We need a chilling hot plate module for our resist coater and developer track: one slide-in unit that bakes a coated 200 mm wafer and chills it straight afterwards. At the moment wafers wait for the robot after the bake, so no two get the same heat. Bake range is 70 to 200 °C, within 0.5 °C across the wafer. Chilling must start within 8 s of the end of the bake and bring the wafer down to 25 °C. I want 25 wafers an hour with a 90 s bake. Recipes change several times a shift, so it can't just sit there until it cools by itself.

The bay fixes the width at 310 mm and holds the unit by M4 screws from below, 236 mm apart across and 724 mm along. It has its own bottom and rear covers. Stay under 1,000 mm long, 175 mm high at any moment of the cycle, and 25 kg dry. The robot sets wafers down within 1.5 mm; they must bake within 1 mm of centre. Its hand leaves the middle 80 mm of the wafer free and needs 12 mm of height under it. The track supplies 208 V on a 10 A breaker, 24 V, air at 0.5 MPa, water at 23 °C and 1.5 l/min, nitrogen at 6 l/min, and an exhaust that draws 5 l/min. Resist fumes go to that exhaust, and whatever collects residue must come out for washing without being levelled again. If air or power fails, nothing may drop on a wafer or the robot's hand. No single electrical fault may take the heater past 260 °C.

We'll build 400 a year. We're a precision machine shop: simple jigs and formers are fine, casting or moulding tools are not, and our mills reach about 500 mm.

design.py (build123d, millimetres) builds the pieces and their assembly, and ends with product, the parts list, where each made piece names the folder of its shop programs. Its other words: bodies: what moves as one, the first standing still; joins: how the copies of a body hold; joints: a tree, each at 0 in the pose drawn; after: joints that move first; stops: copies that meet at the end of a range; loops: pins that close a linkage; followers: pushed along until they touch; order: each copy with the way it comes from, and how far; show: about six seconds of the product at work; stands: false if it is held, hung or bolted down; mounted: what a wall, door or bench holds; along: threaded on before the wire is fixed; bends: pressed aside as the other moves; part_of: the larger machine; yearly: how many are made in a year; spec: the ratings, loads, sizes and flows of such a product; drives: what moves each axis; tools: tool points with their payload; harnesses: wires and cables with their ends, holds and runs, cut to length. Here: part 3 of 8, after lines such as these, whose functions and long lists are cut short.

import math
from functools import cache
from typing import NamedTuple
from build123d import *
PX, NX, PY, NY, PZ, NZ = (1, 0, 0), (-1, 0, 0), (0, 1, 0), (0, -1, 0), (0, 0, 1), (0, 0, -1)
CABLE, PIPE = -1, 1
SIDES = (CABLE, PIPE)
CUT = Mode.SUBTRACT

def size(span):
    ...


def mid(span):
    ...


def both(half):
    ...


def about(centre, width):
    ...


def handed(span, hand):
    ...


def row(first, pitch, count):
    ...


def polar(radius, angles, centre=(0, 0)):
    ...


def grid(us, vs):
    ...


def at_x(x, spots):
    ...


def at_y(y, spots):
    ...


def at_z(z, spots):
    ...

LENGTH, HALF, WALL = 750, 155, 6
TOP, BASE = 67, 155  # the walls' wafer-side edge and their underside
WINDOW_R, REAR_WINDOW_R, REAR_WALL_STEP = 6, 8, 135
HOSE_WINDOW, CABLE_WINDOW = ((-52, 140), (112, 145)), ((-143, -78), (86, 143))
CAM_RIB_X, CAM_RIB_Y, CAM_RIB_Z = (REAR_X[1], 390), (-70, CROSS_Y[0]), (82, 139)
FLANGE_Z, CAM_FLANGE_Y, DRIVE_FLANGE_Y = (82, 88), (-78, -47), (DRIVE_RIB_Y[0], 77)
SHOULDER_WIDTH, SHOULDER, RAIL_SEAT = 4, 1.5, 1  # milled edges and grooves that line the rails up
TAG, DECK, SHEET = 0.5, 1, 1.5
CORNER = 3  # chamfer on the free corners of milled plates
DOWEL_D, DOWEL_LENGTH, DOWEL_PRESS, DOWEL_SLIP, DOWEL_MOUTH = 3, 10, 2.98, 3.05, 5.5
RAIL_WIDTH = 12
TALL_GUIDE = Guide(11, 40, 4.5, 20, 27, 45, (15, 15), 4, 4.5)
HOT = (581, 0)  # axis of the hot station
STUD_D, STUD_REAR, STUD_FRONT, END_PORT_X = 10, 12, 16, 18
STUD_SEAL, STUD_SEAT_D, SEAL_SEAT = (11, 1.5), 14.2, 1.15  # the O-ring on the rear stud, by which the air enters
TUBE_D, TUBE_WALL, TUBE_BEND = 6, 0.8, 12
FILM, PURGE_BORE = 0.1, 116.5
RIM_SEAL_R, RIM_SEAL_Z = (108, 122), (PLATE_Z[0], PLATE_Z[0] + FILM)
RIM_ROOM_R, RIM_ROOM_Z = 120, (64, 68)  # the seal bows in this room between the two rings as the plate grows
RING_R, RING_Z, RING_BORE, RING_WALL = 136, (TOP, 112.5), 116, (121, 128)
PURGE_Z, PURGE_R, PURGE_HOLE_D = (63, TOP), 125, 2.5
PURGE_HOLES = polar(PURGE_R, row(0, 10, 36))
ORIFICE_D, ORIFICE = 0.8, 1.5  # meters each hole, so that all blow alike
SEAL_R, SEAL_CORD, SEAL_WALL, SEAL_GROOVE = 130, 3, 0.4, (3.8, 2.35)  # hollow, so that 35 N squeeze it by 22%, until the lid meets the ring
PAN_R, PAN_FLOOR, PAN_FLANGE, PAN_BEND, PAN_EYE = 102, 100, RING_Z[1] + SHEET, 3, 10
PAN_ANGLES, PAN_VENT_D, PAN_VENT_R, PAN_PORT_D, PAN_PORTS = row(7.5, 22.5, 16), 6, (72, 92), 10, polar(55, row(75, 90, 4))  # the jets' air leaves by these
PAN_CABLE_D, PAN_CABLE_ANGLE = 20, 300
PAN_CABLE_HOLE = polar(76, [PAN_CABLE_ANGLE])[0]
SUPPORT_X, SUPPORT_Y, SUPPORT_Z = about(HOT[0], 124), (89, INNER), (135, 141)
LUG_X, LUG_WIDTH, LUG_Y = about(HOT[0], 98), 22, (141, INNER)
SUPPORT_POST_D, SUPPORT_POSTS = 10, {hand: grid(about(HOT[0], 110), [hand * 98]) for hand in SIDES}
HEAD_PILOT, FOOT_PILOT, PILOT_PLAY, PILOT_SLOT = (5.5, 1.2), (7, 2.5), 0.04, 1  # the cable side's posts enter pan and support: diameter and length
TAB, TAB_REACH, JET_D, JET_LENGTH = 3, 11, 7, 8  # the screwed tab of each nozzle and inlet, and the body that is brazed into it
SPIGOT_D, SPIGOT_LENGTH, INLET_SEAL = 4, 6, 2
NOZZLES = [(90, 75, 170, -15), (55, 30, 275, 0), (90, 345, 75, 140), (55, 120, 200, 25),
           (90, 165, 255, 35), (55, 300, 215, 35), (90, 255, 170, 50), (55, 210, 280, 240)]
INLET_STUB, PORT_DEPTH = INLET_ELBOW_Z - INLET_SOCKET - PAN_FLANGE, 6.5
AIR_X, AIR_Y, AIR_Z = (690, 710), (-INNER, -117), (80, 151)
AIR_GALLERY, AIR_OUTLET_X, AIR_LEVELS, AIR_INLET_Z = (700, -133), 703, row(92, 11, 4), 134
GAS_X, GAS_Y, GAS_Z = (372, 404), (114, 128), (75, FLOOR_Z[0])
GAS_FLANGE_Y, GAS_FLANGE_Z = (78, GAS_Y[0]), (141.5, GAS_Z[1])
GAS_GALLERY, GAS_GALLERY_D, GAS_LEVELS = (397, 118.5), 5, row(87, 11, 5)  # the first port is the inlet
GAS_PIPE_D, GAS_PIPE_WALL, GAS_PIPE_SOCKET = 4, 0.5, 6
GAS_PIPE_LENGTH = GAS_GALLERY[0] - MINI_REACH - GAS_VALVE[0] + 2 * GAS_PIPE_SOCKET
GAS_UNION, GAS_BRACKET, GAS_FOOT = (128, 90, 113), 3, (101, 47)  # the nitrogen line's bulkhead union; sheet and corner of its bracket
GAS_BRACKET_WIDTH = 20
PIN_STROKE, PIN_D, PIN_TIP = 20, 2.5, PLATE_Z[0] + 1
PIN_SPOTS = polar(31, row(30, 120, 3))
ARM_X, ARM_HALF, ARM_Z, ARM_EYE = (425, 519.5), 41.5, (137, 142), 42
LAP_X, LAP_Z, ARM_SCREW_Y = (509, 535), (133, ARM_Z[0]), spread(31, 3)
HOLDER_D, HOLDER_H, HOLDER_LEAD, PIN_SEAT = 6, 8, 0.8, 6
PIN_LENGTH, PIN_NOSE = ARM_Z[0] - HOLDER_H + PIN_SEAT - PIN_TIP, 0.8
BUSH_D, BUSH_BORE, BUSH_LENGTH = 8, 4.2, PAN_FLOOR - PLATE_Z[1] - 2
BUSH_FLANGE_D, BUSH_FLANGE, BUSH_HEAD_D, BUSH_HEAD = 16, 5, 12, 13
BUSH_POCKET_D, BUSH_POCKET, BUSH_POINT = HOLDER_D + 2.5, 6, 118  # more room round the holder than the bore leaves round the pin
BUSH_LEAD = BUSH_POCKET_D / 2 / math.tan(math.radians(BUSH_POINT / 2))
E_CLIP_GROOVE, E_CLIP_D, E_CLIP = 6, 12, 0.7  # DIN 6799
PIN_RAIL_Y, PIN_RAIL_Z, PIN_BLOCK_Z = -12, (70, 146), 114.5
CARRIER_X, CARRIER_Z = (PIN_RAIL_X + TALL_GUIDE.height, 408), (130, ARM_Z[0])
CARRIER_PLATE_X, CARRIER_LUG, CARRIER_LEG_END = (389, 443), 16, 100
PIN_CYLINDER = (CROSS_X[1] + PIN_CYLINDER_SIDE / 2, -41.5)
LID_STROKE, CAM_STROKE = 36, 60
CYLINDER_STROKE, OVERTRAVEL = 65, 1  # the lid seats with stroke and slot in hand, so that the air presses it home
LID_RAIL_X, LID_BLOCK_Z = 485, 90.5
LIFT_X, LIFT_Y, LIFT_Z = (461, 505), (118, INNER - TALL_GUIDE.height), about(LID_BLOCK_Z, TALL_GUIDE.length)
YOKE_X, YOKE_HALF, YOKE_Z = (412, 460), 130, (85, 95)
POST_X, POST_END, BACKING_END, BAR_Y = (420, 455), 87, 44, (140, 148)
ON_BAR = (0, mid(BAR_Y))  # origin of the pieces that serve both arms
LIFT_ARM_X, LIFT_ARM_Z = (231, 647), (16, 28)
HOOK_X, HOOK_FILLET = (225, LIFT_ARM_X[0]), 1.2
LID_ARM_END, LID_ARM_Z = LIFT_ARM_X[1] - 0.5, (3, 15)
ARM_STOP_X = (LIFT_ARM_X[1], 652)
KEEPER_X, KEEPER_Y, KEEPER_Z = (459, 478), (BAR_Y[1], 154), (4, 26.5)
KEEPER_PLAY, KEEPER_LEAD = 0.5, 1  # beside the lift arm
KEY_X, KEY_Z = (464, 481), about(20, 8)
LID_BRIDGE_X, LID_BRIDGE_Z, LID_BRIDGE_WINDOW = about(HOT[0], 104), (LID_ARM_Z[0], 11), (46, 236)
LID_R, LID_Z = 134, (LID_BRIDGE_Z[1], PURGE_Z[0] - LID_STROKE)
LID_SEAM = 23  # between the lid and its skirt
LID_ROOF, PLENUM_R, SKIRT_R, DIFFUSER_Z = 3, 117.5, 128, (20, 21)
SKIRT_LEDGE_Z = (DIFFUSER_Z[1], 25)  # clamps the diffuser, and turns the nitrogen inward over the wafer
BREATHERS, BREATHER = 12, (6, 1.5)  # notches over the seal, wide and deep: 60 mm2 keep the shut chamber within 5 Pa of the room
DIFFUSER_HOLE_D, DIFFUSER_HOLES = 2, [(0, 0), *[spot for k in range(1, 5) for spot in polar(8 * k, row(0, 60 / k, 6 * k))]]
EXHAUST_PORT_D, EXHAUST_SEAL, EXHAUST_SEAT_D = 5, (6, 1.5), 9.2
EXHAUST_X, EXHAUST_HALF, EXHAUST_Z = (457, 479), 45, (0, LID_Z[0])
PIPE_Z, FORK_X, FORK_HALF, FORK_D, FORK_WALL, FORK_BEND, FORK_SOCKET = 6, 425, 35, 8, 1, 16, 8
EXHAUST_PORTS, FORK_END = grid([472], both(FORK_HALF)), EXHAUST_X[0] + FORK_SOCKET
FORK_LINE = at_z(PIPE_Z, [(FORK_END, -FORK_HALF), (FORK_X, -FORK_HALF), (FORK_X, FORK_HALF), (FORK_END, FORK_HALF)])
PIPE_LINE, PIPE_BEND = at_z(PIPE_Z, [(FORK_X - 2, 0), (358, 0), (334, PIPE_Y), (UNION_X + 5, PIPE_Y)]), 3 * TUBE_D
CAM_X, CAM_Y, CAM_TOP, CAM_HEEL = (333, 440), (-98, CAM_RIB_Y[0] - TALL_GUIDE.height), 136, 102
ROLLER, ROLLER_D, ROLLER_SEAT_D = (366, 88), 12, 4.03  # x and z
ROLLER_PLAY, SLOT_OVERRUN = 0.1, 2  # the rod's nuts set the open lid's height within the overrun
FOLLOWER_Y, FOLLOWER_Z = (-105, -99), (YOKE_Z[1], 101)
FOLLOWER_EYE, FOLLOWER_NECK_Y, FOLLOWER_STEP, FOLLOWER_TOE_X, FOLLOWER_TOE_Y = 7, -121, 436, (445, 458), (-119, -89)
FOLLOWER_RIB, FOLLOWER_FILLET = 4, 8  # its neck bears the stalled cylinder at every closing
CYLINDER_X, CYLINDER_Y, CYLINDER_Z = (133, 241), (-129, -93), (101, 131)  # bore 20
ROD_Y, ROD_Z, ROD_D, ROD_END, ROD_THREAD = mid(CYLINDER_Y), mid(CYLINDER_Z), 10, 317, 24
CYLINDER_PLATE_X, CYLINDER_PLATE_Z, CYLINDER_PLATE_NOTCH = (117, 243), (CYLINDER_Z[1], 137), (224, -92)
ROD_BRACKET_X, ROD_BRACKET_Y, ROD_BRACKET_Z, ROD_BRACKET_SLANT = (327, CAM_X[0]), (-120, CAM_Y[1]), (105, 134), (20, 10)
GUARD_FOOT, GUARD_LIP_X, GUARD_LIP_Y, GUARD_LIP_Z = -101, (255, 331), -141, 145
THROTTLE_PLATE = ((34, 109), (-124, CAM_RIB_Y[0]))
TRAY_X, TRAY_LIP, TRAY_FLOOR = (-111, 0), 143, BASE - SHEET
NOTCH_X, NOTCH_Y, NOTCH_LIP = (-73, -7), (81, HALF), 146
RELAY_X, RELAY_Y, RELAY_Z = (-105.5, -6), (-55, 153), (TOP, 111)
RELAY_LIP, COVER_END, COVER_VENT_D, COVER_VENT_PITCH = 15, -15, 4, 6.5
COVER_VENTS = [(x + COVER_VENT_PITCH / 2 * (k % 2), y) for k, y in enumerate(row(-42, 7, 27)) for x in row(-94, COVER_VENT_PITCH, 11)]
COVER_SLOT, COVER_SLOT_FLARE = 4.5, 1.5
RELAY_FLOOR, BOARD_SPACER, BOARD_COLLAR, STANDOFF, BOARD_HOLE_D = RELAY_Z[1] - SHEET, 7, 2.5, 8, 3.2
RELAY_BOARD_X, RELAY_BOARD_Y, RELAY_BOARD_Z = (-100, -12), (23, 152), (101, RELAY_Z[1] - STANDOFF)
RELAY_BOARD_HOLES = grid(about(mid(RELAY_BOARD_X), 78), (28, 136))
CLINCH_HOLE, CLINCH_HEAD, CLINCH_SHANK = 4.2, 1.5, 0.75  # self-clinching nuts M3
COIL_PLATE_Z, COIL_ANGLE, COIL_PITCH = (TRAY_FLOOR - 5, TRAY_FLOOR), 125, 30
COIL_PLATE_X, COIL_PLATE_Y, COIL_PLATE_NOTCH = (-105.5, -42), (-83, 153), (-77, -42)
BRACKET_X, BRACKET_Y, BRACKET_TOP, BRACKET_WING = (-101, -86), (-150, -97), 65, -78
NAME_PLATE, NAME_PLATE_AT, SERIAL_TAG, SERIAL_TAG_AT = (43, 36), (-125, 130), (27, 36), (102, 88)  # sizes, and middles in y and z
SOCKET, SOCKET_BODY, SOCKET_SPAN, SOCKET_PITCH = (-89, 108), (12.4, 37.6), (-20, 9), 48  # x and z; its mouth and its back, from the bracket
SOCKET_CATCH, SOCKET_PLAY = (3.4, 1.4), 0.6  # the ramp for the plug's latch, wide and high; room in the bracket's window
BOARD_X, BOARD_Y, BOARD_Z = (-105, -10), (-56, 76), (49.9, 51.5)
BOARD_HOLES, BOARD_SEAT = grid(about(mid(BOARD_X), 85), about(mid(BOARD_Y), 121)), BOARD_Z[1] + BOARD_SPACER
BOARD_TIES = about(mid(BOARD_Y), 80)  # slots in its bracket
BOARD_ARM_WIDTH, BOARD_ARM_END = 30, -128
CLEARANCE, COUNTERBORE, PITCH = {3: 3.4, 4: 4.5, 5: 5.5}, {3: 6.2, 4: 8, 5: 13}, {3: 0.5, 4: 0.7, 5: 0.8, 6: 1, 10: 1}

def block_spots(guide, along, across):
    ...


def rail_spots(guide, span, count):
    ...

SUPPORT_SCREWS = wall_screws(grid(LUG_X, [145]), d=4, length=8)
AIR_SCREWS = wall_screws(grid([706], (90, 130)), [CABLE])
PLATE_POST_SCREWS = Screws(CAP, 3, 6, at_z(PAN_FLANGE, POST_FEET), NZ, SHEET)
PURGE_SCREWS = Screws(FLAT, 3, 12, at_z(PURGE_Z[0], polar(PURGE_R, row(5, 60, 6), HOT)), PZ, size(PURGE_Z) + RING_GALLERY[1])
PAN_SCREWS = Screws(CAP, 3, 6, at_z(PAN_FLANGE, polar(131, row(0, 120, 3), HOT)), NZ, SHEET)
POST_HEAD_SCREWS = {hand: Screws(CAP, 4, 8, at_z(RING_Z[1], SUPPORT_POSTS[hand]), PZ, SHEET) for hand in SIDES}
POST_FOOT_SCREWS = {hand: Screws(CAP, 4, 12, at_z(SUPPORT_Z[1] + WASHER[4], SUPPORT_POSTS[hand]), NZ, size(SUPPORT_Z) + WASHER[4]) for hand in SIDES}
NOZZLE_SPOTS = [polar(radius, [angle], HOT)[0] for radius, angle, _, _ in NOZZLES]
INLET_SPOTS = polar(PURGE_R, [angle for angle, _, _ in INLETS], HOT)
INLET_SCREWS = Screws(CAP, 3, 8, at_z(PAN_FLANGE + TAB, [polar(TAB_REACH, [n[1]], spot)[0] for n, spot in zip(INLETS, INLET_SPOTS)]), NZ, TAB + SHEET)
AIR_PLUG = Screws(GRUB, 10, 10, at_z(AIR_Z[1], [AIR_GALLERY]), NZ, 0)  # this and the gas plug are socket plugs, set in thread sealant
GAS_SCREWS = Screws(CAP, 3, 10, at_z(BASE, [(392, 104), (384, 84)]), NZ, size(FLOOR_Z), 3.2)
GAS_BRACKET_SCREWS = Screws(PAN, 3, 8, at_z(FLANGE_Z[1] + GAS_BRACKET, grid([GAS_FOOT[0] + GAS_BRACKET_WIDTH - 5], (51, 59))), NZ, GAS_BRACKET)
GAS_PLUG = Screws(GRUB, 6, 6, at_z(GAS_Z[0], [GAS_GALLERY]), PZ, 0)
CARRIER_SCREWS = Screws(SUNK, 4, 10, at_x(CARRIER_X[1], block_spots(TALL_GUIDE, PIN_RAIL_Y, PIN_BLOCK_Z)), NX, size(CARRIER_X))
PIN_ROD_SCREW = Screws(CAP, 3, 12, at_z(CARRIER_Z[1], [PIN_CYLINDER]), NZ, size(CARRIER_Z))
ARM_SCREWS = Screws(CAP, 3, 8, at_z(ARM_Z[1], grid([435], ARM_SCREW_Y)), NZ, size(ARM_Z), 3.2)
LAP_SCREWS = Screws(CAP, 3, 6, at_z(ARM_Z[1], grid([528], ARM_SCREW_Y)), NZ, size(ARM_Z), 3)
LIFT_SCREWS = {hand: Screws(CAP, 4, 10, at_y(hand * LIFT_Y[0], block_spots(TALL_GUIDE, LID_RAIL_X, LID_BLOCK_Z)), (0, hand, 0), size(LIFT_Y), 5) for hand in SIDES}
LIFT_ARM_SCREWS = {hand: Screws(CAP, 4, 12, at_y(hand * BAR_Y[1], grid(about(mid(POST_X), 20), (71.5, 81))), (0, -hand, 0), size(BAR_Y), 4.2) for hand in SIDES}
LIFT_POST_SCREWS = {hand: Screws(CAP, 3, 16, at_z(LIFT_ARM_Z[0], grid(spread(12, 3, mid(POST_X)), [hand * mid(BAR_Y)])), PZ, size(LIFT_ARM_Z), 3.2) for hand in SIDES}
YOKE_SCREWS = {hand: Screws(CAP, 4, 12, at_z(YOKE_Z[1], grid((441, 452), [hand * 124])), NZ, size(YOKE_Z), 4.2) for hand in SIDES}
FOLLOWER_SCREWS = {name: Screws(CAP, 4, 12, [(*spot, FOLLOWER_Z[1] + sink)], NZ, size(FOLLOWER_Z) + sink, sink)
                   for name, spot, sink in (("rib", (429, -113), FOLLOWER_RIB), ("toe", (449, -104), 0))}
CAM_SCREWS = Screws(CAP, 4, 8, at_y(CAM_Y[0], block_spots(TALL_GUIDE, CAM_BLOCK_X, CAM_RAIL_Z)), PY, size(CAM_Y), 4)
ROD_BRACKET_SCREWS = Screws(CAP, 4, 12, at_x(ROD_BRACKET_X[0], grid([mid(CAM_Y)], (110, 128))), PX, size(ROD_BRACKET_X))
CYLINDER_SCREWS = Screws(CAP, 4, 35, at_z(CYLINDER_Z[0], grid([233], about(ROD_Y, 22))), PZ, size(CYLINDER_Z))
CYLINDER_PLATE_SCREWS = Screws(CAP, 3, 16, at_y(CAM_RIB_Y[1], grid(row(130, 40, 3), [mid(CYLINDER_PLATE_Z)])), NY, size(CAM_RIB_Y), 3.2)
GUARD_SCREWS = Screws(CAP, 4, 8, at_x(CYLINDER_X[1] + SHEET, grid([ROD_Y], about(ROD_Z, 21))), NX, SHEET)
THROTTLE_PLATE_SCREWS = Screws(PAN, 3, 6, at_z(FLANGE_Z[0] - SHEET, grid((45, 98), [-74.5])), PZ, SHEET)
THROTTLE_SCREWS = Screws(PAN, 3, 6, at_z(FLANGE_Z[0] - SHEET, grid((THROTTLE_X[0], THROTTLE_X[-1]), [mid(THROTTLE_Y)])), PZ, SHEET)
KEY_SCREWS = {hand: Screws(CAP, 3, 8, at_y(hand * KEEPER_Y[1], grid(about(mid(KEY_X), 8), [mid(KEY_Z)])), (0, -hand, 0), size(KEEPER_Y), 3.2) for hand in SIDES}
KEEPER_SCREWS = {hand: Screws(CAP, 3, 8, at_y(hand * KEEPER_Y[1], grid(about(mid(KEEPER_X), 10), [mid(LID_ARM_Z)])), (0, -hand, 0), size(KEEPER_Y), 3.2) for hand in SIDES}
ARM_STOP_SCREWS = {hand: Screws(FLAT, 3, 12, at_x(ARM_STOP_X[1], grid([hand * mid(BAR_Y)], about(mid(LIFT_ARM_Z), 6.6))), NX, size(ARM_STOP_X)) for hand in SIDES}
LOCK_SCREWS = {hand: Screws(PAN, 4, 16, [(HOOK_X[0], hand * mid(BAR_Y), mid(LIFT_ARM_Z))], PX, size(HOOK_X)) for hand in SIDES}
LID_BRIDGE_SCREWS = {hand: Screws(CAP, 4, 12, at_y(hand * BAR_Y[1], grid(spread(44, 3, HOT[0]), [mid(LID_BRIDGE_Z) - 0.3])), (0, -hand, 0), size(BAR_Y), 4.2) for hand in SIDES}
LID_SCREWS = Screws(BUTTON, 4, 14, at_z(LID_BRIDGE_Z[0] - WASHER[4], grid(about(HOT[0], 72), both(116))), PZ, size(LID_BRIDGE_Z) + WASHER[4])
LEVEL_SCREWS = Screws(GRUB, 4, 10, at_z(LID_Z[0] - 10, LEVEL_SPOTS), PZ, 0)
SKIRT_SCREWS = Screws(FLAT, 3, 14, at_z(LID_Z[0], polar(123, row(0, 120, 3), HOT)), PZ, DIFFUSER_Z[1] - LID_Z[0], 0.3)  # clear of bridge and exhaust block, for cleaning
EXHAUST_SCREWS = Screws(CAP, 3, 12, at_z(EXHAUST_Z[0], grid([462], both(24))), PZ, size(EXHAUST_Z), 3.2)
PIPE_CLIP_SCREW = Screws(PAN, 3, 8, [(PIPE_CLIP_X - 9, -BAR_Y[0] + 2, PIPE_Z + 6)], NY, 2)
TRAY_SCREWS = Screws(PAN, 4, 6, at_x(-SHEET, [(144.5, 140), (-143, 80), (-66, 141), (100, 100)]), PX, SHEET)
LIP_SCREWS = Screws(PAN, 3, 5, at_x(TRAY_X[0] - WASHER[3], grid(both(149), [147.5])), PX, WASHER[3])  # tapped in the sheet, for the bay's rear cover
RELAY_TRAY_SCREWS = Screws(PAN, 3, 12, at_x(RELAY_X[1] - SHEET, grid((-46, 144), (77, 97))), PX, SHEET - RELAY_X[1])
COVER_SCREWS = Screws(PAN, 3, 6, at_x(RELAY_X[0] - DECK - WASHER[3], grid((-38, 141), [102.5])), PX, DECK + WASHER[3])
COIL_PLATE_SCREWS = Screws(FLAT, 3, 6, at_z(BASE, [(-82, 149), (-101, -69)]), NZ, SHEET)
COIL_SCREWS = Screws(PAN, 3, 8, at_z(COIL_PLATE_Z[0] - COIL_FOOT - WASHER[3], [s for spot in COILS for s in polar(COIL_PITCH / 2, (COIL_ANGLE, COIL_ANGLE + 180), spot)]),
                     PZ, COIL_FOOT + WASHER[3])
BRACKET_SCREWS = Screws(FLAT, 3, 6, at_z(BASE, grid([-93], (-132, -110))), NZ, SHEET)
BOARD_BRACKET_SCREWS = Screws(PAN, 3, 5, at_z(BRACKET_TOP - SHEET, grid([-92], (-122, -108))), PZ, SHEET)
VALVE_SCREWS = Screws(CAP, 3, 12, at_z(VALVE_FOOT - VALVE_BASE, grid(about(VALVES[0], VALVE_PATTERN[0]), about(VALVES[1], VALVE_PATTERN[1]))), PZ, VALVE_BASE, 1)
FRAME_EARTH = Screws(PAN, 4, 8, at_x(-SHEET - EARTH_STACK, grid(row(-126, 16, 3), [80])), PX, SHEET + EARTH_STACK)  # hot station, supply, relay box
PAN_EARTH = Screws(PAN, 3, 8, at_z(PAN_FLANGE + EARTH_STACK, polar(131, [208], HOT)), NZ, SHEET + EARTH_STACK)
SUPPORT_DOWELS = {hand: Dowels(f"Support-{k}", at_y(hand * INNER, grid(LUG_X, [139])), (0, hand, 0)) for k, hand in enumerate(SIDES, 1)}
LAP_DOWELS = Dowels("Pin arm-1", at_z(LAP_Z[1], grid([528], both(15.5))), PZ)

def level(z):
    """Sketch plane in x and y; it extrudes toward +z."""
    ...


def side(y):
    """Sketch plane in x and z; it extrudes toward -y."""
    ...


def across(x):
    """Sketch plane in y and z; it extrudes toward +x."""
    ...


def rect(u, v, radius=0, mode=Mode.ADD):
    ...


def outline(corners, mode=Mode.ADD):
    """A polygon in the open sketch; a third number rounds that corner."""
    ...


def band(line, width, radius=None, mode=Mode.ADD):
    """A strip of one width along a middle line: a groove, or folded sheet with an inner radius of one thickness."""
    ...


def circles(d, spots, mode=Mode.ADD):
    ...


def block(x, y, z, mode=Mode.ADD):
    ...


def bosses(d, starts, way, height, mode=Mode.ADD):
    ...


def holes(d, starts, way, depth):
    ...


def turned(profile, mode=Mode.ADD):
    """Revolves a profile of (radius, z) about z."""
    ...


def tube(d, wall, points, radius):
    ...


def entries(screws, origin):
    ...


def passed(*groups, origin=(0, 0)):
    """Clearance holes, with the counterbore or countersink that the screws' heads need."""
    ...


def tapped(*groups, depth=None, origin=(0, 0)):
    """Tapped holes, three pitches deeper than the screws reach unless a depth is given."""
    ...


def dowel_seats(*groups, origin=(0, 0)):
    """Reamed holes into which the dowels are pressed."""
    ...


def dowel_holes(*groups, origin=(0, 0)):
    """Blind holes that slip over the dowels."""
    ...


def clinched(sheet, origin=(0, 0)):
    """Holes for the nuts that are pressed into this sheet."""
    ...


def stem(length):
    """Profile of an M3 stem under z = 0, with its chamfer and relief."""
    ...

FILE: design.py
def make_purge_ring():
    with BuildPart() as ring:
        with BuildSketch(Plane.XZ):
            rect((PURGE_BORE, RING_R), PURGE_Z)
            rect((PURGE_BORE, RIM_ROOM_R), RIM_ROOM_Z, mode=CUT)
            rect((PURGE_BORE, RIM_SEAL_R[1] + 0.1), (RIM_SEAL_Z[0], PURGE_Z[1]), mode=CUT)
            rect((SEAL_R, SEAL_R + SEAL_GROOVE[0]), (PURGE_Z[0], PURGE_Z[0] + SEAL_GROOVE[1]), mode=CUT)
        revolve(axis=Axis.Z)
        holes(PURGE_HOLE_D, at_z(PURGE_Z[0], PURGE_HOLES), PZ, size(PURGE_Z) - ORIFICE)
        holes(ORIFICE_D, at_z(PURGE_Z[1], PURGE_HOLES), NZ, ORIFICE)
        passed(PURGE_SCREWS, origin=HOT)
    return ring.part


def make_pan():
    floor, flange, wall = PAN_FLOOR - SHEET / 2, PAN_FLANGE - SHEET / 2, PAN_R + SHEET / 2
    taken = [angle for radius, angle, _, _ in NOZZLES if radius > mid(PAN_VENT_R)]
    with BuildPart() as pan:
        with BuildSketch(Plane.XZ):
            band([(PAN_EYE / 2, floor), (wall, floor), (wall, flange), (RING_R, flange)], SHEET, PAN_BEND)
        revolve(axis=Axis.Z)
        with BuildSketch(level(PAN_FLOOR)):
            circles(PAN_VENT_D, polar(PAN_VENT_R[0], [a for a in PAN_ANGLES if a != PAN_CABLE_ANGLE]))
            circles(PAN_VENT_D, polar(PAN_VENT_R[1], [a for a in PAN_ANGLES if a not in taken]))
            circles(PAN_PORT_D, PAN_PORTS)
            circles(PAN_CABLE_D, [PAN_CABLE_HOLE])
            circles(BUSH_D, PIN_SPOTS)
            circles(JET_D + 0.2, [(x - HOT[0], y) for x, y in NOZZLE_SPOTS])
        extrude(amount=-SHEET, mode=CUT)
        holes(SPIGOT_D + 2 * INLET_SEAL + 0.8, at_z(PAN_FLANGE, [(x - HOT[0], y) for x, y in INLET_SPOTS]), NZ, SHEET)  # rooms of the O-rings
        passed(PAN_SCREWS, PAN_EARTH, PLATE_POST_SCREWS, INLET_SCREWS, POST_HEAD_SCREWS[PIPE], origin=HOT)
        holes(HEAD_PILOT[0], entries(POST_HEAD_SCREWS[CABLE], HOT), PZ, SHEET)
        clinched("Pan-1", origin=HOT)
    return pan.part


def make_support_post():
    length = SUPPORT_Z[0] - PAN_FLANGE
    with BuildPart() as post:
        bosses(SUPPORT_POST_D, [(0, 0, 0)], PZ, length)
        holes(4, [(0, 0, 0)], PZ, 9)  # M4
        holes(4, [(0, 0, length)], NZ, 9)
    return post.part


def make_locating_post():
    """Two of them put an exchanged hot station where the last one stood."""
    length, (head, rise), (foot, drop) = SUPPORT_Z[0] - PAN_FLANGE, HEAD_PILOT, FOOT_PILOT
    r, head, foot, tip = SUPPORT_POST_D / 2, (head - PILOT_PLAY) / 2, (foot - PILOT_PLAY) / 2, length + drop
    with BuildPart() as post:
        turned([(0, -rise), (head - 0.2, -rise), (head, 0.2 - rise), (head, 0), (r, 0), (r, length), (foot, length), (foot, tip - 0.7), (foot - 0.7, tip), (0, tip)])
        holes(4, [(0, 0, -rise)], PZ, rise + 9)  # M4
        holes(4, [(0, 0, tip)], NZ, drop + 8)
    return post.part


def make_support():
    """As it lies on the pipe side; turned about the station's axis, it serves the cable side."""
    with BuildPart() as support:
        with BuildSketch(level(SUPPORT_Z[0])) as plan:
            rect(both(size(SUPPORT_X) / 2), SUPPORT_Y)
            chamfer(plan.vertices().group_by(Axis.Y)[0], CORNER)
        extrude(amount=size(SUPPORT_Z))
        for x in LUG_X:
            block(about(x - HOT[0], LUG_WIDTH), LUG_Y, (SUPPORT_Z[1], BASE))
        passed(POST_FOOT_SCREWS[PIPE], origin=HOT)
        tapped(SUPPORT_SCREWS[PIPE], origin=HOT)
        dowel_seats(SUPPORT_DOWELS[PIPE], origin=HOT)
        hole, slot = [(x - HOT[0], y) for x, y in SUPPORT_POSTS[PIPE]]
        with BuildSketch(level(SUPPORT_Z[0])):  # seats of the locating posts
            circles(FOOT_PILOT[0], [hole])
            with Locations(slot):
                SlotCenterToCenter(PILOT_SLOT, FOOT_PILOT[0])
        extrude(amount=FOOT_PILOT[1] + 0.5, mode=CUT)
    return support.part


def make_screw_tab():
    with BuildPart() as tab:
        with BuildSketch():
            rect((-6, TAB_REACH + 4), both(5.5), 1.5)
            Circle(JET_D / 2 + 0.05, mode=CUT)
            circles(CLEARANCE[3], [(TAB_REACH, 0)], CUT)
        extrude(amount=TAB)
    return tab.part


def make_nozzle():
    r = JET_D / 2
    with BuildPart() as nozzle:
        turned([(0, -JET_LENGTH), (r - 1.5, -JET_LENGTH), (r, 1.5 - JET_LENGTH), (r, TAB), (0, TAB)])
        holes(5, [(0, 0, TAB)], NZ, PORT_DEPTH)  # M5
        holes(2, [(0, 0, TAB)], NZ, TAB + JET_LENGTH)
    return nozzle.part


def make_purge_inlet():
    spigot, r = SPIGOT_D / 2 - 0.04, JET_D / 2
    with BuildPart() as inlet:
        turned([(0, -SPIGOT_LENGTH), (spigot - 0.3, -SPIGOT_LENGTH), (spigot, 0.6 - SPIGOT_LENGTH), (spigot, 0), (r, 0), (r, TAB),
                (TUBE_D / 2, TAB), (TUBE_D / 2, INLET_STUB - 0.3), (TUBE_D / 2 - 0.3, INLET_STUB), (0, INLET_STUB)])
        holes(2.4, [(0, 0, INLET_STUB)], NZ, INLET_STUB + SPIGOT_LENGTH)
        holes(3.5, [(0, 0, INLET_STUB)], NZ, INLET_STUB - TAB)
    return inlet.part


def ports(starts, way, depth, thread=PORT_DEPTH):
    """M5 ports, drilled on to a gallery."""
    holes(5, starts, way, thread)
    holes(3.2, starts, way, depth)


def make_air_manifold():
    x, y = AIR_GALLERY
    with BuildPart() as manifold:
        block(AIR_X, AIR_Y, AIR_Z)
        holes(8.5, [(x, y, AIR_Z[1])], NZ, AIR_Z[1] - AIR_LEVELS[0] + 4)
        holes(10, [(x, y, AIR_Z[1])], NZ, AIR_PLUG.length + 5)  # M10, plugged
        ports(at_y(AIR_Y[1], grid([AIR_OUTLET_X], AIR_LEVELS) + [(x - 3, AIR_INLET_Z)]), NY, AIR_Y[1] - y)
        ports(at_x(AIR_X[0], grid([y], AIR_LEVELS)), PX, x - AIR_X[0])
        tapped(AIR_SCREWS[CABLE])
    return manifold.part


def make_union_bracket():
    (x, y, z), h, floor = GAS_UNION, GAS_BRACKET / 2, FLANGE_Z[1]
    with BuildPart() as bracket:
        with BuildSketch(side(y + GAS_BRACKET_WIDTH / 2)):
            band([(GAS_FOOT[0], floor + h), (x - h, floor + h), (x - h, z + GAS_BRACKET_WIDTH / 2)], GAS_BRACKET)
        extrude(amount=GAS_BRACKET_WIDTH)
        with BuildSketch(level(floor)):
            rect((GAS_FOOT[0], GAS_FOOT[0] + GAS_BRACKET_WIDTH), (GAS_FOOT[1], y))
        extrude(amount=GAS_BRACKET)
        holes(STUD_D + 0.5, [GAS_UNION], NX, GAS_BRACKET)
        passed(GAS_BRACKET_SCREWS)
    return bracket.part


def make_purge_manifold():
    x, y = GAS_GALLERY
    with BuildPart() as manifold:
        block(GAS_X, GAS_Y, GAS_Z)
        block(GAS_X, GAS_FLANGE_Y, GAS_FLANGE_Z)
        fillet(manifold.edges().filter_by(Axis.X).sort_by_distance((mid(GAS_X), GAS_Y[0], GAS_FLANGE_Z[0]))[0], 6.5)
        holes(GAS_GALLERY_D, GAS_PLUG.faces, PZ, GAS_LEVELS[-1] - GAS_Z[0] + 4)  # gallery
        tapped(GAS_PLUG, depth=GAS_PLUG.length + 3)
        ports(at_y(GAS_Y[1], grid([x], GAS_LEVELS)), NY, GAS_Y[1] - y)
        tapped(GAS_SCREWS)
    return manifold.part


def make_purge_pipe():
    return make_sleeve(GAS_PIPE_D - 2 * GAS_PIPE_WALL, GAS_PIPE_D, GAS_PIPE_LENGTH)


# ---------------------------------------------------------------- Pieces: pin lift
def make_pin_carrier():
    (x0, x1), lug = CARRIER_PLATE_X, about(PIN_CYLINDER[1], CARRIER_LUG)
    with BuildPart() as carrier:
        with BuildSketch(level(CARRIER_Z[0])):
            outline([(x0, lug[0], 3), (CARRIER_X[1], lug[0], 3), (CARRIER_X[1], -ARM_HALF, 4.5), (x1, -ARM_HALF, 2), (x1, ARM_HALF, 2),
                     (CARRIER_X[0], ARM_HALF, 2), (CARRIER_X[0], lug[1], 4.5), (x0, lug[1], 3)])
        extrude(amount=size(CARRIER_Z))
        block(CARRIER_X, about(PIN_RAIL_Y, TALL_GUIDE.width), (CARRIER_LEG_END, CARRIER_Z[0]))
        block((ARM_X[0] - SHOULDER_WIDTH, ARM_X[0]), both(ARM_HALF), (ARM_Z[0], ARM_Z[0] + SHOULDER))  # the arm is pushed square against it
        passed(CARRIER_SCREWS, PIN_ROD_SCREW)
        tapped(ARM_SCREWS)
    return carrier.part

def make_pin_arm():
    with BuildPart() as arm:
        with BuildSketch(level(ARM_Z[0])) as plan:
            rect(ARM_X, both(ARM_HALF))
            chamfer(plan.vertices().group_by(Axis.X)[0], CORNER)
        extrude(amount=size(ARM_Z))
        block(LAP_X, both(ARM_HALF), LAP_Z)
        passed(ARM_SCREWS)
        tapped(LAP_SCREWS)
        dowel_seats(LAP_DOWELS)
    return arm.part


def make_pin_plate():
    with BuildPart() as plate:
        with BuildSketch(level(ARM_Z[0])):
            rect((ARM_X[1] + 1 - HOT[0], 0), both(ARM_HALF))
            Circle(ARM_HALF)
            Circle(ARM_EYE / 2, mode=CUT)
            circles(3, PIN_SPOTS, CUT)  # M3
        extrude(amount=size(ARM_Z))
        passed(LAP_SCREWS, origin=HOT)
        dowel_holes(LAP_DOWELS, origin=HOT)
    return plate.part


def make_pin_holder():
    r = HOLDER_D / 2
    with BuildPart() as holder:
        turned([*stem(size(ARM_Z)), (r, 0), (r, HOLDER_H - HOLDER_LEAD), (r - HOLDER_LEAD, HOLDER_H), (0, HOLDER_H)])
        holes(PIN_D + 0.05, [(0, 0, HOLDER_H)], NZ, PIN_SEAT)
        for hand in SIDES:  # flats for a 5 mm spanner
            block(both(r), handed((2.5, r), hand), (HOLDER_H - 3, HOLDER_H), CUT)
    return holder.part


def make_lift_pin():
    with BuildPart() as pin:
        turned([(0, 0), (PIN_D / 2, 0), (PIN_D / 2, PIN_LENGTH, PIN_NOSE), (0, PIN_LENGTH)])
    return pin.part


def make_pin_bush():
    r, groove = BUSH_D / 2 - 0.05, (-SHEET - E_CLIP - 0.05, -SHEET)
    with BuildPart() as bush:  # its sleeve keeps the jets' air from the pin hole
        with BuildSketch(Plane.XZ):
            rect((BUSH_BORE / 2, r), (-BUSH_LENGTH, 0))
            rect((BUSH_BORE / 2, BUSH_FLANGE_D / 2), (0, BUSH_FLANGE))
            rect((BUSH_BORE / 2, BUSH_HEAD_D / 2), (BUSH_FLANGE, BUSH_HEAD))
            rect((E_CLIP_GROOVE / 2, r), groove, mode=CUT)
        revolve(axis=Axis.Z)
        holes(BUSH_POCKET_D, [(0, 0, BUSH_HEAD)], NZ, BUSH_POCKET)  # takes the raised pin's holder
        with Locations((0, 0, BUSH_HEAD - BUSH_POCKET)):  # leads the pin in
            Cone(0, BUSH_POCKET_D / 2, BUSH_LEAD, align=(Align.CENTER, Align.CENTER, Align.MAX), mode=CUT)
    return bush.part


# ---------------------------------------------------------------- Pieces: lid lift
def make_cylinder_plate():
    (x0, x1), (x, y) = CYLINDER_PLATE_X, CYLINDER_PLATE_NOTCH
    with BuildPart() as plate:
        with BuildSketch(level(CYLINDER_PLATE_Z[0])):
            outline([(x0, CAM_RIB_Y[0]), (x0, CYLINDER_Y[0], 3), (x1, CYLINDER_Y[0], 3), (x1, y, 3), (x, y, 4), (x, CAM_RIB_Y[0])])
        extrude(amount=size(CYLINDER_PLATE_Z))
        tapped(CYLINDER_SCREWS, CYLINDER_PLATE_SCREWS)
    return plate.part


def make_rod_guard():
    x, y = CYLINDER_X[1] + SHEET / 2, CYLINDER_Y[0] + SHEET / 2
    with BuildPart() as guard:
        with BuildSketch(level(CYLINDER_Z[0])):
            band([(x, GUARD_FOOT), (x, y), (GUARD_LIP_X[1], y)], SHEET)
        extrude(amount=size(CYLINDER_Z) - 0.5)
        with BuildSketch(across(GUARD_LIP_X[0])):
            band([(y, ROD_Z), (y, GUARD_LIP_Z), (GUARD_LIP_Y, GUARD_LIP_Z)], SHEET)
        extrude(amount=size(GUARD_LIP_X))
        holes(ROD_D + 2, [(CYLINDER_X[1], ROD_Y, ROD_Z)], PX, SHEET)
        passed(GUARD_SCREWS)
    return guard.part


def make_rod_bracket():
    (y0, y1), (z0, z1), (run, rise) = ROD_BRACKET_Y, ROD_BRACKET_Z, ROD_BRACKET_SLANT
    with BuildPart() as bracket:
        with BuildSketch(across(ROD_BRACKET_X[0])):
            outline([(y0, z0, 2), (y1, z0), (y1, z1), (y0 + run, z1), (y0, z1 - rise, 2)])
            circles(6.6, [(ROD_Y, ROD_Z)], CUT)
        extrude(amount=size(ROD_BRACKET_X))
        passed(ROD_BRACKET_SCREWS)
    return bracket.part


def make_cam():
    (x0, x1), (x, z), rise = CAM_X, ROLLER, Vector(CAM_STROKE, LID_STROKE) * (1 + OVERTRAVEL / LID_STROKE)
    with BuildPart() as cam:
        with BuildSketch(side(CAM_Y[1])):
            outline([(x0, CAM_TOP), (x0, CAM_HEEL), (x - 10, z - 13, 4), (x + 4, z - 13, 4), (x1, z + LID_STROKE - 7, 3),
                     (x1, CAM_TOP - CORNER), (x1 - CORNER, CAM_TOP)])
            SlotCenterPoint(Vector(ROLLER) + rise / 2, Vector(ROLLER) - rise.normalized() * SLOT_OVERRUN, ROLLER_D + ROLLER_PLAY, mode=CUT)
        extrude(amount=size(CAM_Y))
        passed(CAM_SCREWS)
        tapped(ROD_BRACKET_SCREWS)
    return cam.part


def make_follower_bracket():
    (x, z), (y0, y1), neck, eye = ROLLER, FOLLOWER_Y, YOKE_X[0] - 1, FOLLOWER_EYE
    (u0, u1), (v0, v1), (seat, top), end = FOLLOWER_TOE_X, FOLLOWER_TOE_Y, FOLLOWER_Z, YOKE_X[1]
    rib, cheek = top + FOLLOWER_RIB, neck - FOLLOWER_FILLET
    with BuildPart() as bracket:
        with BuildSketch(level(z - eye)):
            outline([(x - eye, y1, 1), (x - eye, y0, 1), (x + eye + 2, y0, 8), (neck + 3, FOLLOWER_NECK_Y, 4), (neck + 3, -YOKE_HALF, 2),
                     (FOLLOWER_STEP, -YOKE_HALF, 2), (FOLLOWER_STEP, v0, 4), (u1, v0, 2), (u1, v1, 2), (u0, v1, 2), (u0, y1, 4)])
        extrude(amount=rib - z + eye)
        with BuildSketch(side(v1)):  # the seat on the yoke and the rib both run out in fillets
            outline([(cheek, z - eye), (end, z - eye), (end, seat), (cheek, seat, FOLLOWER_FILLET)])
            rect((FOLLOWER_STEP - 1, end + FOLLOWER_FILLET), (top, top + 3 * FOLLOWER_FILLET), FOLLOWER_FILLET)
        extrude(amount=YOKE_HALF + v1, mode=CUT)
        block((x, end), (-YOKE_HALF, v0), (top, rib), CUT)  # passes under the heater's leads
        holes(ROLLER_SEAT_D, [(x, y0, z)], PY, size(FOLLOWER_Y))
        passed(*FOLLOWER_SCREWS.values())
    return bracket.part


def make_yoke():
    with BuildPart() as yoke:
        with BuildSketch(level(YOKE_Z[0])):
            rect(YOKE_X, both(YOKE_HALF), 1)
            circles(2 * RING_R + 8, [HOT], CUT)
        extrude(amount=size(YOKE_Z))
        block(YOKE_X, both(ARM_HALF + 2), (CARRIER_Z[0] - LID_STROKE - 2, YOKE_Z[1]), CUT)  # clears the pin carrier
        passed(*YOKE_SCREWS.values())
        tapped(*FOLLOWER_SCREWS.values(), depth=size(YOKE_Z))
    return yoke.part


def lift_slider(hand):
    (x0, x1), (y0, y1), (z0, z1), seat = LIFT_X, LIFT_Y, LIFT_Z, about(LID_RAIL_X, TALL_GUIDE.width + 0.2)
    plan = [(x0, y0), (x1 - CORNER, y0), (x1, y0 + CORNER), (x1, y1 + 2), (seat[1], y1 + 2), (seat[1], y1), (seat[0], y1), (seat[0], y1 + 2), (x0, y1 + 2)]
    backing = handed((y1 + 2, BAR_Y[0]), hand)
    with BuildPart() as slider:
        with BuildSketch(level(z0)):
            outline([(x, hand * y) for x, y in plan])
        extrude(amount=z1 - z0)
        block((POST_X[0], x0), handed((y0, BAR_Y[0]), hand), (z0, YOKE_Z[0]))
        with BuildSketch(side(backing[1])):  # backs the post
            outline([(POST_X[0], BACKING_END), (POST_X[1], BACKING_END), (POST_X[1], z0, 3.5), (x0, z0), (x0, YOKE_Z[0]), (POST_X[0], YOKE_Z[0])])
        extrude(amount=size(backing))
        holes(7, [(x0 - 2, hand * y0, YOKE_Z[0] + 2)], (0, hand, 0), BAR_Y[0] - y0)  # clears the yoke's corner
        passed(LIFT_SCREWS[hand])
        tapped(LIFT_ARM_SCREWS[hand], YOKE_SCREWS[hand])
    return slider.part


def make_cable_side_slider():
    return lift_slider(CABLE)


def make_pipe_side_slider():
    return lift_slider(PIPE)


def make_lift_post():
    """As it stands on the pipe side; turned round, it serves the cable side."""
    origin = (mid(POST_X), mid(BAR_Y))
    with BuildPart() as post:
        block(both(size(POST_X) / 2), both(size(BAR_Y) / 2), (LIFT_ARM_Z[1], POST_END))
        passed(LIFT_ARM_SCREWS[PIPE], origin=origin)
        tapped(LIFT_POST_SCREWS[PIPE], origin=origin)
    return post.part


def make_lift_arm():
    with BuildPart() as arm:
        block(LIFT_ARM_X, both(size(BAR_Y) / 2), LIFT_ARM_Z)
        passed(LIFT_POST_SCREWS[PIPE], origin=ON_BAR)
        tapped(ARM_STOP_SCREWS[PIPE], LOCK_SCREWS[PIPE], origin=ON_BAR)
        tapped(KEY_SCREWS[PIPE], depth=size(BAR_Y), origin=ON_BAR)
    return arm.part


def lid_arm(hand):
    """Its hook seats on the lift arm's tail, and its nose rides up on to the stop's dowel."""
    (tail, hook), (top, foot), nose = HOOK_X, LID_ARM_Z, (LID_ARM_END, hand * mid(BAR_Y), mid(LID_ARM_Z))
    with BuildPart() as arm:
        with BuildSketch(side(handed(BAR_Y, hand)[1])):
            outline([(tail, top), (LID_ARM_END, top), (LID_ARM_END, foot), (hook, foot, HOOK_FILLET), (hook, LIFT_ARM_Z[1]), (tail, LIFT_ARM_Z[1])])
        extrude(amount=size(BAR_Y))
        passed(LID_BRIDGE_SCREWS[hand], LOCK_SCREWS[hand])
        tapped(KEEPER_SCREWS[hand], depth=size(BAR_Y))
        with Locations(Plane(nose, z_dir=PX)):
            CounterSinkHole(DOWEL_SLIP / 2, DOWEL_MOUTH / 2, 7, 90)
        if hand == CABLE:
            tapped(PIPE_CLIP_SCREW, depth=size(BAR_Y))
    return arm.part


def make_cable_side_lid_arm():
    return lid_arm(CABLE)


def make_pipe_side_lid_arm():
    return lid_arm(PIPE)


def make_arm_stop():
    with BuildPart() as stop:
        block(ARM_STOP_X, both(size(BAR_Y) / 2), (LID_ARM_Z[0], LIFT_ARM_Z[1] + 1))
        passed(ARM_STOP_SCREWS[PIPE], origin=ON_BAR)
        holes(DOWEL_PRESS, [(ARM_STOP_X[0], 0, mid(LID_ARM_Z))], PX, size(ARM_STOP_X))
    return stop.part


def make_pipe_side_keeper():
    with BuildPart() as keeper:
        with BuildSketch(side(KEEPER_Y[1])):
            rect(KEEPER_X, KEEPER_Z, 1)
            rect((KEY_X[0] - 0.5, KEY_X[1] + 5), about(mid(KEY_Z), size(KEY_Z) + 0.2), 2.5, CUT)
        extrude(amount=size(KEEPER_Y))
        block(KEEPER_X, (KEEPER_Y[0], KEEPER_Y[0] + KEEPER_PLAY), (LID_ARM_Z[1], KEEPER_Z[1]), CUT)
        with BuildSketch(across(KEEPER_X[0])):
            outline(polar(KEEPER_LEAD, row(0, 90, 4), (KEEPER_Y[0] + KEEPER_PLAY, KEEPER_Z[1])))
        extrude(amount=size(KEEPER_X), mode=CUT)
        passed(KEEPER_SCREWS[PIPE])
    return keeper.part


def make_cable_side_keeper():
    return mirror(make_pipe_side_keeper(), Plane.XZ)


def make_key():
    """As it lies on the pipe side; turned round, it serves the cable side."""
    with BuildPart() as key:
        with BuildSketch(side(0)):
            rect(both(size(KEY_X) / 2), KEY_Z, 2.5)
        extrude(amount=size(KEEPER_Y) / 2, both=True)
        passed(KEY_SCREWS[PIPE], origin=(mid(KEY_X), mid(KEEPER_Y)))
    return key.part


def make_throttle_plate():
    with BuildPart() as plate:
        with BuildSketch(level(FLANGE_Z[0] - SHEET)):
            rect(*THROTTLE_PLATE, 2)
        extrude(amount=SHEET)
        passed(THROTTLE_PLATE_SCREWS, THROTTLE_SCREWS)
    return plate.part


# ---------------------------------------------------------------- Pieces: lid
def make_lid_bridge():
    with BuildPart() as bridge:
        with BuildSketch(level(LID_BRIDGE_Z[0])):
            Rectangle(size(LID_BRIDGE_X), 2 * BAR_Y[0])
            RectangleRounded(*LID_BRIDGE_WINDOW, 8, mode=CUT)
        extrude(amount=size(LID_BRIDGE_Z))
        passed(LID_SCREWS, origin=HOT)
        tapped(*LID_BRIDGE_SCREWS.values(), LEVEL_SCREWS, origin=HOT)
    return bridge.part


def make_lid():
    top = LID_Z[0]
    with BuildPart() as lid:
        turned([(0, top), (LID_R, top, 1), (LID_R, LID_SEAM), (SKIRT_R, LID_SEAM), (SKIRT_R, DIFFUSER_Z[0]), (PLENUM_R, DIFFUSER_Z[0]),
                (PLENUM_R, top + LID_ROOF), (0, top + LID_ROOF)])
        holes(EXHAUST_PORT_D, at_z(top, [(x - HOT[0], y) for x, y in EXHAUST_PORTS]), PZ, LID_ROOF)
        passed(SKIRT_SCREWS, origin=HOT)
        tapped(LID_SCREWS, EXHAUST_SCREWS, origin=HOT)
    return lid.part


def make_lid_skirt():
    """Its spigot centres it in the lid, and its rim closes on the seal."""
    (top, ledge), rim, spigot = SKIRT_LEDGE_Z, LID_Z[1], SKIRT_R - 0.1
    with BuildPart() as skirt:
        turned([(PLENUM_R, top), (spigot - 0.4, top), (spigot, top + 0.4), (spigot, LID_SEAM), (LID_R - 0.4, LID_SEAM), (LID_R, LID_SEAM + 0.4),
                (LID_R, rim), (SKIRT_R, rim), (SKIRT_R, ledge), (PLENUM_R, ledge)])
        with BuildSketch(level(rim)):
            with PolarLocations(mid((SKIRT_R, LID_R)), BREATHERS, 180 / BREATHERS):
                Rectangle(2 * (LID_R - SKIRT_R), BREATHER[0])
        extrude(amount=-BREATHER[1], mode=CUT)
        tapped(SKIRT_SCREWS, origin=HOT)
    return skirt.part


def make_diffuser():
    with BuildPart() as diffuser:
        with BuildSketch(level(DIFFUSER_Z[0])):
            Circle(SKIRT_R - 0.5)
            circles(DIFFUSER_HOLE_D, DIFFUSER_HOLES, CUT)
        extrude(amount=size(DIFFUSER_Z))
        passed(SKIRT_SCREWS, origin=HOT)
    return diffuser.part


def make_exhaust_block():
    sockets = at_x(EXHAUST_X[0], [(y, PIPE_Z) for _, y in EXHAUST_PORTS])
    with BuildPart() as manifold:
        block(EXHAUST_X, both(EXHAUST_HALF), EXHAUST_Z)
        holes(FORK_D + 0.05, sockets, PX, FORK_SOCKET)
        holes(5.5, sockets, PX, size(EXHAUST_X) - 4)
        holes(EXHAUST_PORT_D, at_z(EXHAUST_Z[1], EXHAUST_PORTS), NZ, EXHAUST_Z[1] - PIPE_Z)
        holes(EXHAUST_SEAT_D, at_z(EXHAUST_Z[1], EXHAUST_PORTS), NZ, SEAL_SEAT)  # seats of O-rings 6 x 1.5
        passed(EXHAUST_SCREWS)
    return manifold.part


def make_exhaust_fork():
    with BuildPart() as fork:
        tube(FORK_D, FORK_WALL, FORK_LINE, FORK_BEND)
        holes(TUBE_D, [(FORK_X, 0, PIPE_Z)], NX, FORK_D)
    return fork.part


def make_exhaust_pipe():
    with BuildPart() as pipe:
        tube(TUBE_D, TUBE_WALL, PIPE_LINE, PIPE_BEND)
    return pipe.part


# ---------------------------------------------------------------- Pieces: service end
def make_service_tray():
    h = SHEET / 2
    with BuildPart() as tray:
        with BuildSketch(side(HALF)):
            band([(TRAY_X[0] + h, TRAY_LIP), (TRAY_X[0] + h, BASE - h), (-h, BASE - h), (-h, TOP)], SHEET)
        extrude(amount=2 * HALF)
        block((NOTCH_X[0] - 4, NOTCH_X[1]), NOTCH_Y, (TRAY_FLOOR, BASE), CUT)
        with BuildSketch(side(HALF)):  # lip that stiffens the notch
            band([(NOTCH_X[0] - 5, BASE - h), (NOTCH_X[0] - h, BASE - h), (NOTCH_X[0] - h, NOTCH_LIP)], SHEET)
        extrude(amount=size(NOTCH_Y) - 2)
        with BuildSketch(across(-SHEET)):
            rect(*HOSE_WINDOW, REAR_WINDOW_R)
            rect(*CABLE_WINDOW, REAR_WINDOW_R)
        extrude(amount=SHEET, mode=CUT)
        passed(TRAY_SCREWS, RELAY_TRAY_SCREWS, FRAME_EARTH, COIL_PLATE_SCREWS, BRACKET_SCREWS)
        holes(CLINCH_HOLE, [(x, y, BASE) for x, y, _ in VALVE_SCREWS.faces], NZ, SHEET)
        tapped(LIP_SCREWS, depth=SHEET)
    return tray.part


def make_relay_tray():
    h, (x0, x1), floor = SHEET / 2, RELAY_X, RELAY_Z[1]
    with BuildPart() as tray:
        with BuildSketch(side(RELAY_Y[1])):
            band([(x0 + h, floor - RELAY_LIP), (x0 + h, floor - h), (x1 - h, floor - h), (x1 - h, TOP + 2)], SHEET)
        extrude(amount=size(RELAY_Y))
        passed(RELAY_TRAY_SCREWS)
        holes(CLINCH_HOLE, at_z(floor, RELAY_BOARD_HOLES), NZ, SHEET)
        clinched("Relay tray-1")
    return tray.part


def make_relay_cover():
    h, edge = DECK / 2, RELAY_Z[1]
    with BuildPart() as cover:
        with BuildSketch(side(HALF - 2.5)):
            band([(RELAY_X[0] - h, edge), (RELAY_X[0] - h, TOP + h), (COVER_END, TOP + h)], DECK)
        extrude(amount=HALF - RELAY_Y[0] - 0.5)
        with BuildSketch(across(RELAY_X[0] + 1.5)):
            band([(HALF - 5, TOP + h), (HALF - h, TOP + h), (HALF - h, edge)], DECK)
        extrude(amount=COVER_END - RELAY_X[0] - 1.5)
        holes(COVER_VENT_D, at_z(TOP, COVER_VENTS), PZ, DECK)
        with BuildSketch(across(RELAY_X[0] - DECK)):  # open slots: with the board bracket off and the screws eased, it lifts off
            for _, y, z in COVER_SCREWS.faces:
                SlotCenterPoint((y, edge), (y, z), COVER_SLOT)
                outline(polar(COVER_SLOT / 2 + COVER_SLOT_FLARE, row(0, 90, 4), (y, edge)))
        extrude(amount=DECK, mode=CUT)
    return cover.part


def make_transformer_plate():
    (x0, x1), (y0, y1), (x, y) = COIL_PLATE_X, COIL_PLATE_Y, COIL_PLATE_NOTCH
    with BuildPart() as plate:
        with BuildSketch(level(COIL_PLATE_Z[0])):
            outline([(*corner, 2) for corner in ((x0, y0), (x1, y0), (x1, y), (x, y), (x, y1), (x0, y1))])
        extrude(amount=size(COIL_PLATE_Z))
        tapped(COIL_PLATE_SCREWS, COIL_SCREWS)
        with Locations(*[(x, y, TRAY_FLOOR) for x, y, _ in COIL_PLATE_SCREWS.faces]):  # room for the necks of the countersunk heads
            Cone(1.5, 2.2, 0.7, align=(Align.CENTER, Align.CENTER, Align.MAX), mode=CUT)
    return plate.part


def make_socket_bracket():
    h, (x0, x1), (y0, y1) = SHEET / 2, BRACKET_X, BRACKET_Y
    with BuildPart() as bracket:
        with BuildSketch(side(y1 - 3.5)):
            band([(x1, BRACKET_TOP + h), (x0 + h, BRACKET_TOP + h), (x0 + h, TRAY_FLOOR - h), (x1, TRAY_FLOOR - h)], SHEET)
        extrude(amount=size(BRACKET_Y) - 3.5)
        with BuildSketch(level(BRACKET_TOP + 4)):
            band([(x0 + h, y1 - 6), (x0 + h, y1 - h), (BRACKET_WING, y1 - h)], SHEET)
        extrude(amount=TRAY_FLOOR - BRACKET_TOP - 8)
        window = about(SOCKET[0], SOCKET_BODY[0] + SOCKET_PLAY)
        with BuildSketch(side(y1)):
            rect(window, about(SOCKET[1], SOCKET_BODY[1] + SOCKET_PLAY))
            rect((SOCKET[0], window[1] + SOCKET_CATCH[1]), about(SOCKET[1], SOCKET_CATCH[0] + SOCKET_PLAY))
        extrude(amount=SHEET, mode=CUT)
        clinched("Socket bracket-1")
    return bracket.part


def make_board_bracket():
    foot, seat = BRACKET_TOP - SHEET / 2, BOARD_SEAT + SHEET / 2
    with BuildPart() as bracket:
        with BuildSketch(across(BRACKET_X[0])):
            band([(BOARD_ARM_END, foot), (BRACKET_Y[1], foot), (BOARD_Y[0] - 6, seat), (BOARD_Y[0] + 2, seat)], SHEET)
        extrude(amount=BOARD_ARM_WIDTH)
        with BuildSketch(level(BOARD_SEAT)):
            rect(BOARD_X, BOARD_Y, 2)
            for y in BOARD_TIES:
                rect(about(BOARD_X[1] - 4, 2), about(y, 4), mode=CUT)
        extrude(amount=SHEET)
        passed(BOARD_BRACKET_SCREWS)
        clinched("Board bracket-1")
    return bracket.part


def bare_board(x, y, z, spots):
    with BuildPart() as board:
        with BuildSketch():
            Rectangle(size(x), size(y))
            circles(BOARD_HOLE_D, [(u - mid(x), mid(y) - v) for u, v in spots], CUT)
        extrude(amount=size(z))
    return board.part


def make_monitor_board():
    return bare_board(BOARD_X, BOARD_Y, BOARD_Z, BOARD_HOLES)


def make_relay_board():
    return bare_board(RELAY_BOARD_X, RELAY_BOARD_Y, RELAY_BOARD_Z, RELAY_BOARD_HOLES)


def make_name_plate():
    with BuildPart() as plate:
        with BuildSketch():
            RectangleRounded(*NAME_PLATE, 1)
        extrude(amount=TAG)
    return plate.part


def make_serial_tag():
    u, v = (length / 2 for length in SERIAL_TAG)
    with BuildPart() as tag:
        with BuildSketch():
            outline([(-u, -v), (u, -v), (u, v - 3), (u - 6.5, v), (6.5 - u, v), (-u, v - 3)])
        extrude(amount=TAG)
    return tag.part


# ---------------------------------------------------------------- Bought: guides and cylinders
def rail_section(guide, play=0):
    w, h = RAIL_WIDTH / 2 + play, guide.rail_height + play
    half = [(w, 0), (w, h - 5), (w - 1.2, h - 4), (w - 1.2, h - 2.5), (w, h - 1.5), (w, h - 0.6), (w - 0.6, h)]
    return half + [(-y, z) for y, z in half[::-1]]


def make_rail(guide, length, count):
    with BuildPart() as rail:
        with BuildSketch(across(-length / 2)):
            outline(rail_section(guide))
        extrude(amount=length)
        spots = at_z(guide.rail_height, grid(rail_spots(guide, (0, 0), count), [0]))
        holes(3.5, spots, NZ, guide.rail_height)
        holes(6, spots, NZ, guide.sink)
    return rail.part


def make_guide_block(guide):
    with BuildPart() as runner:
        block(both(guide.length / 2 - 7), both(guide.width / 2), (3, guide.height))
        block(both(guide.length / 2), both(guide.width / 2 - 0.5), (3.2, guide.height - 0.8))  # end caps with wipers
        with BuildSketch(across(-guide.length / 2)):
            outline(rail_section(guide, 0.04))
        extrude(amount=guide.length, mode=CUT)
        holes(guide.thread, at_z(guide.height, block_spots(guide, 0, 0)), NZ, guide.depth)
        for end in (-1, 1):
            spots = grid(both(9.8), [guide.height / 2 + 1])
            with BuildSketch(across(end * guide.length / 2)):  # sunk heads of the wipers' screws
                circles(4.4, spots)
                circles(3.6, spots, CUT)
                with Locations(*spots):
                    Rectangle(2.2, 0.5)
                    Rectangle(0.5, 2.2)
            extrude(amount=-end, mode=CUT)
    return runner.part
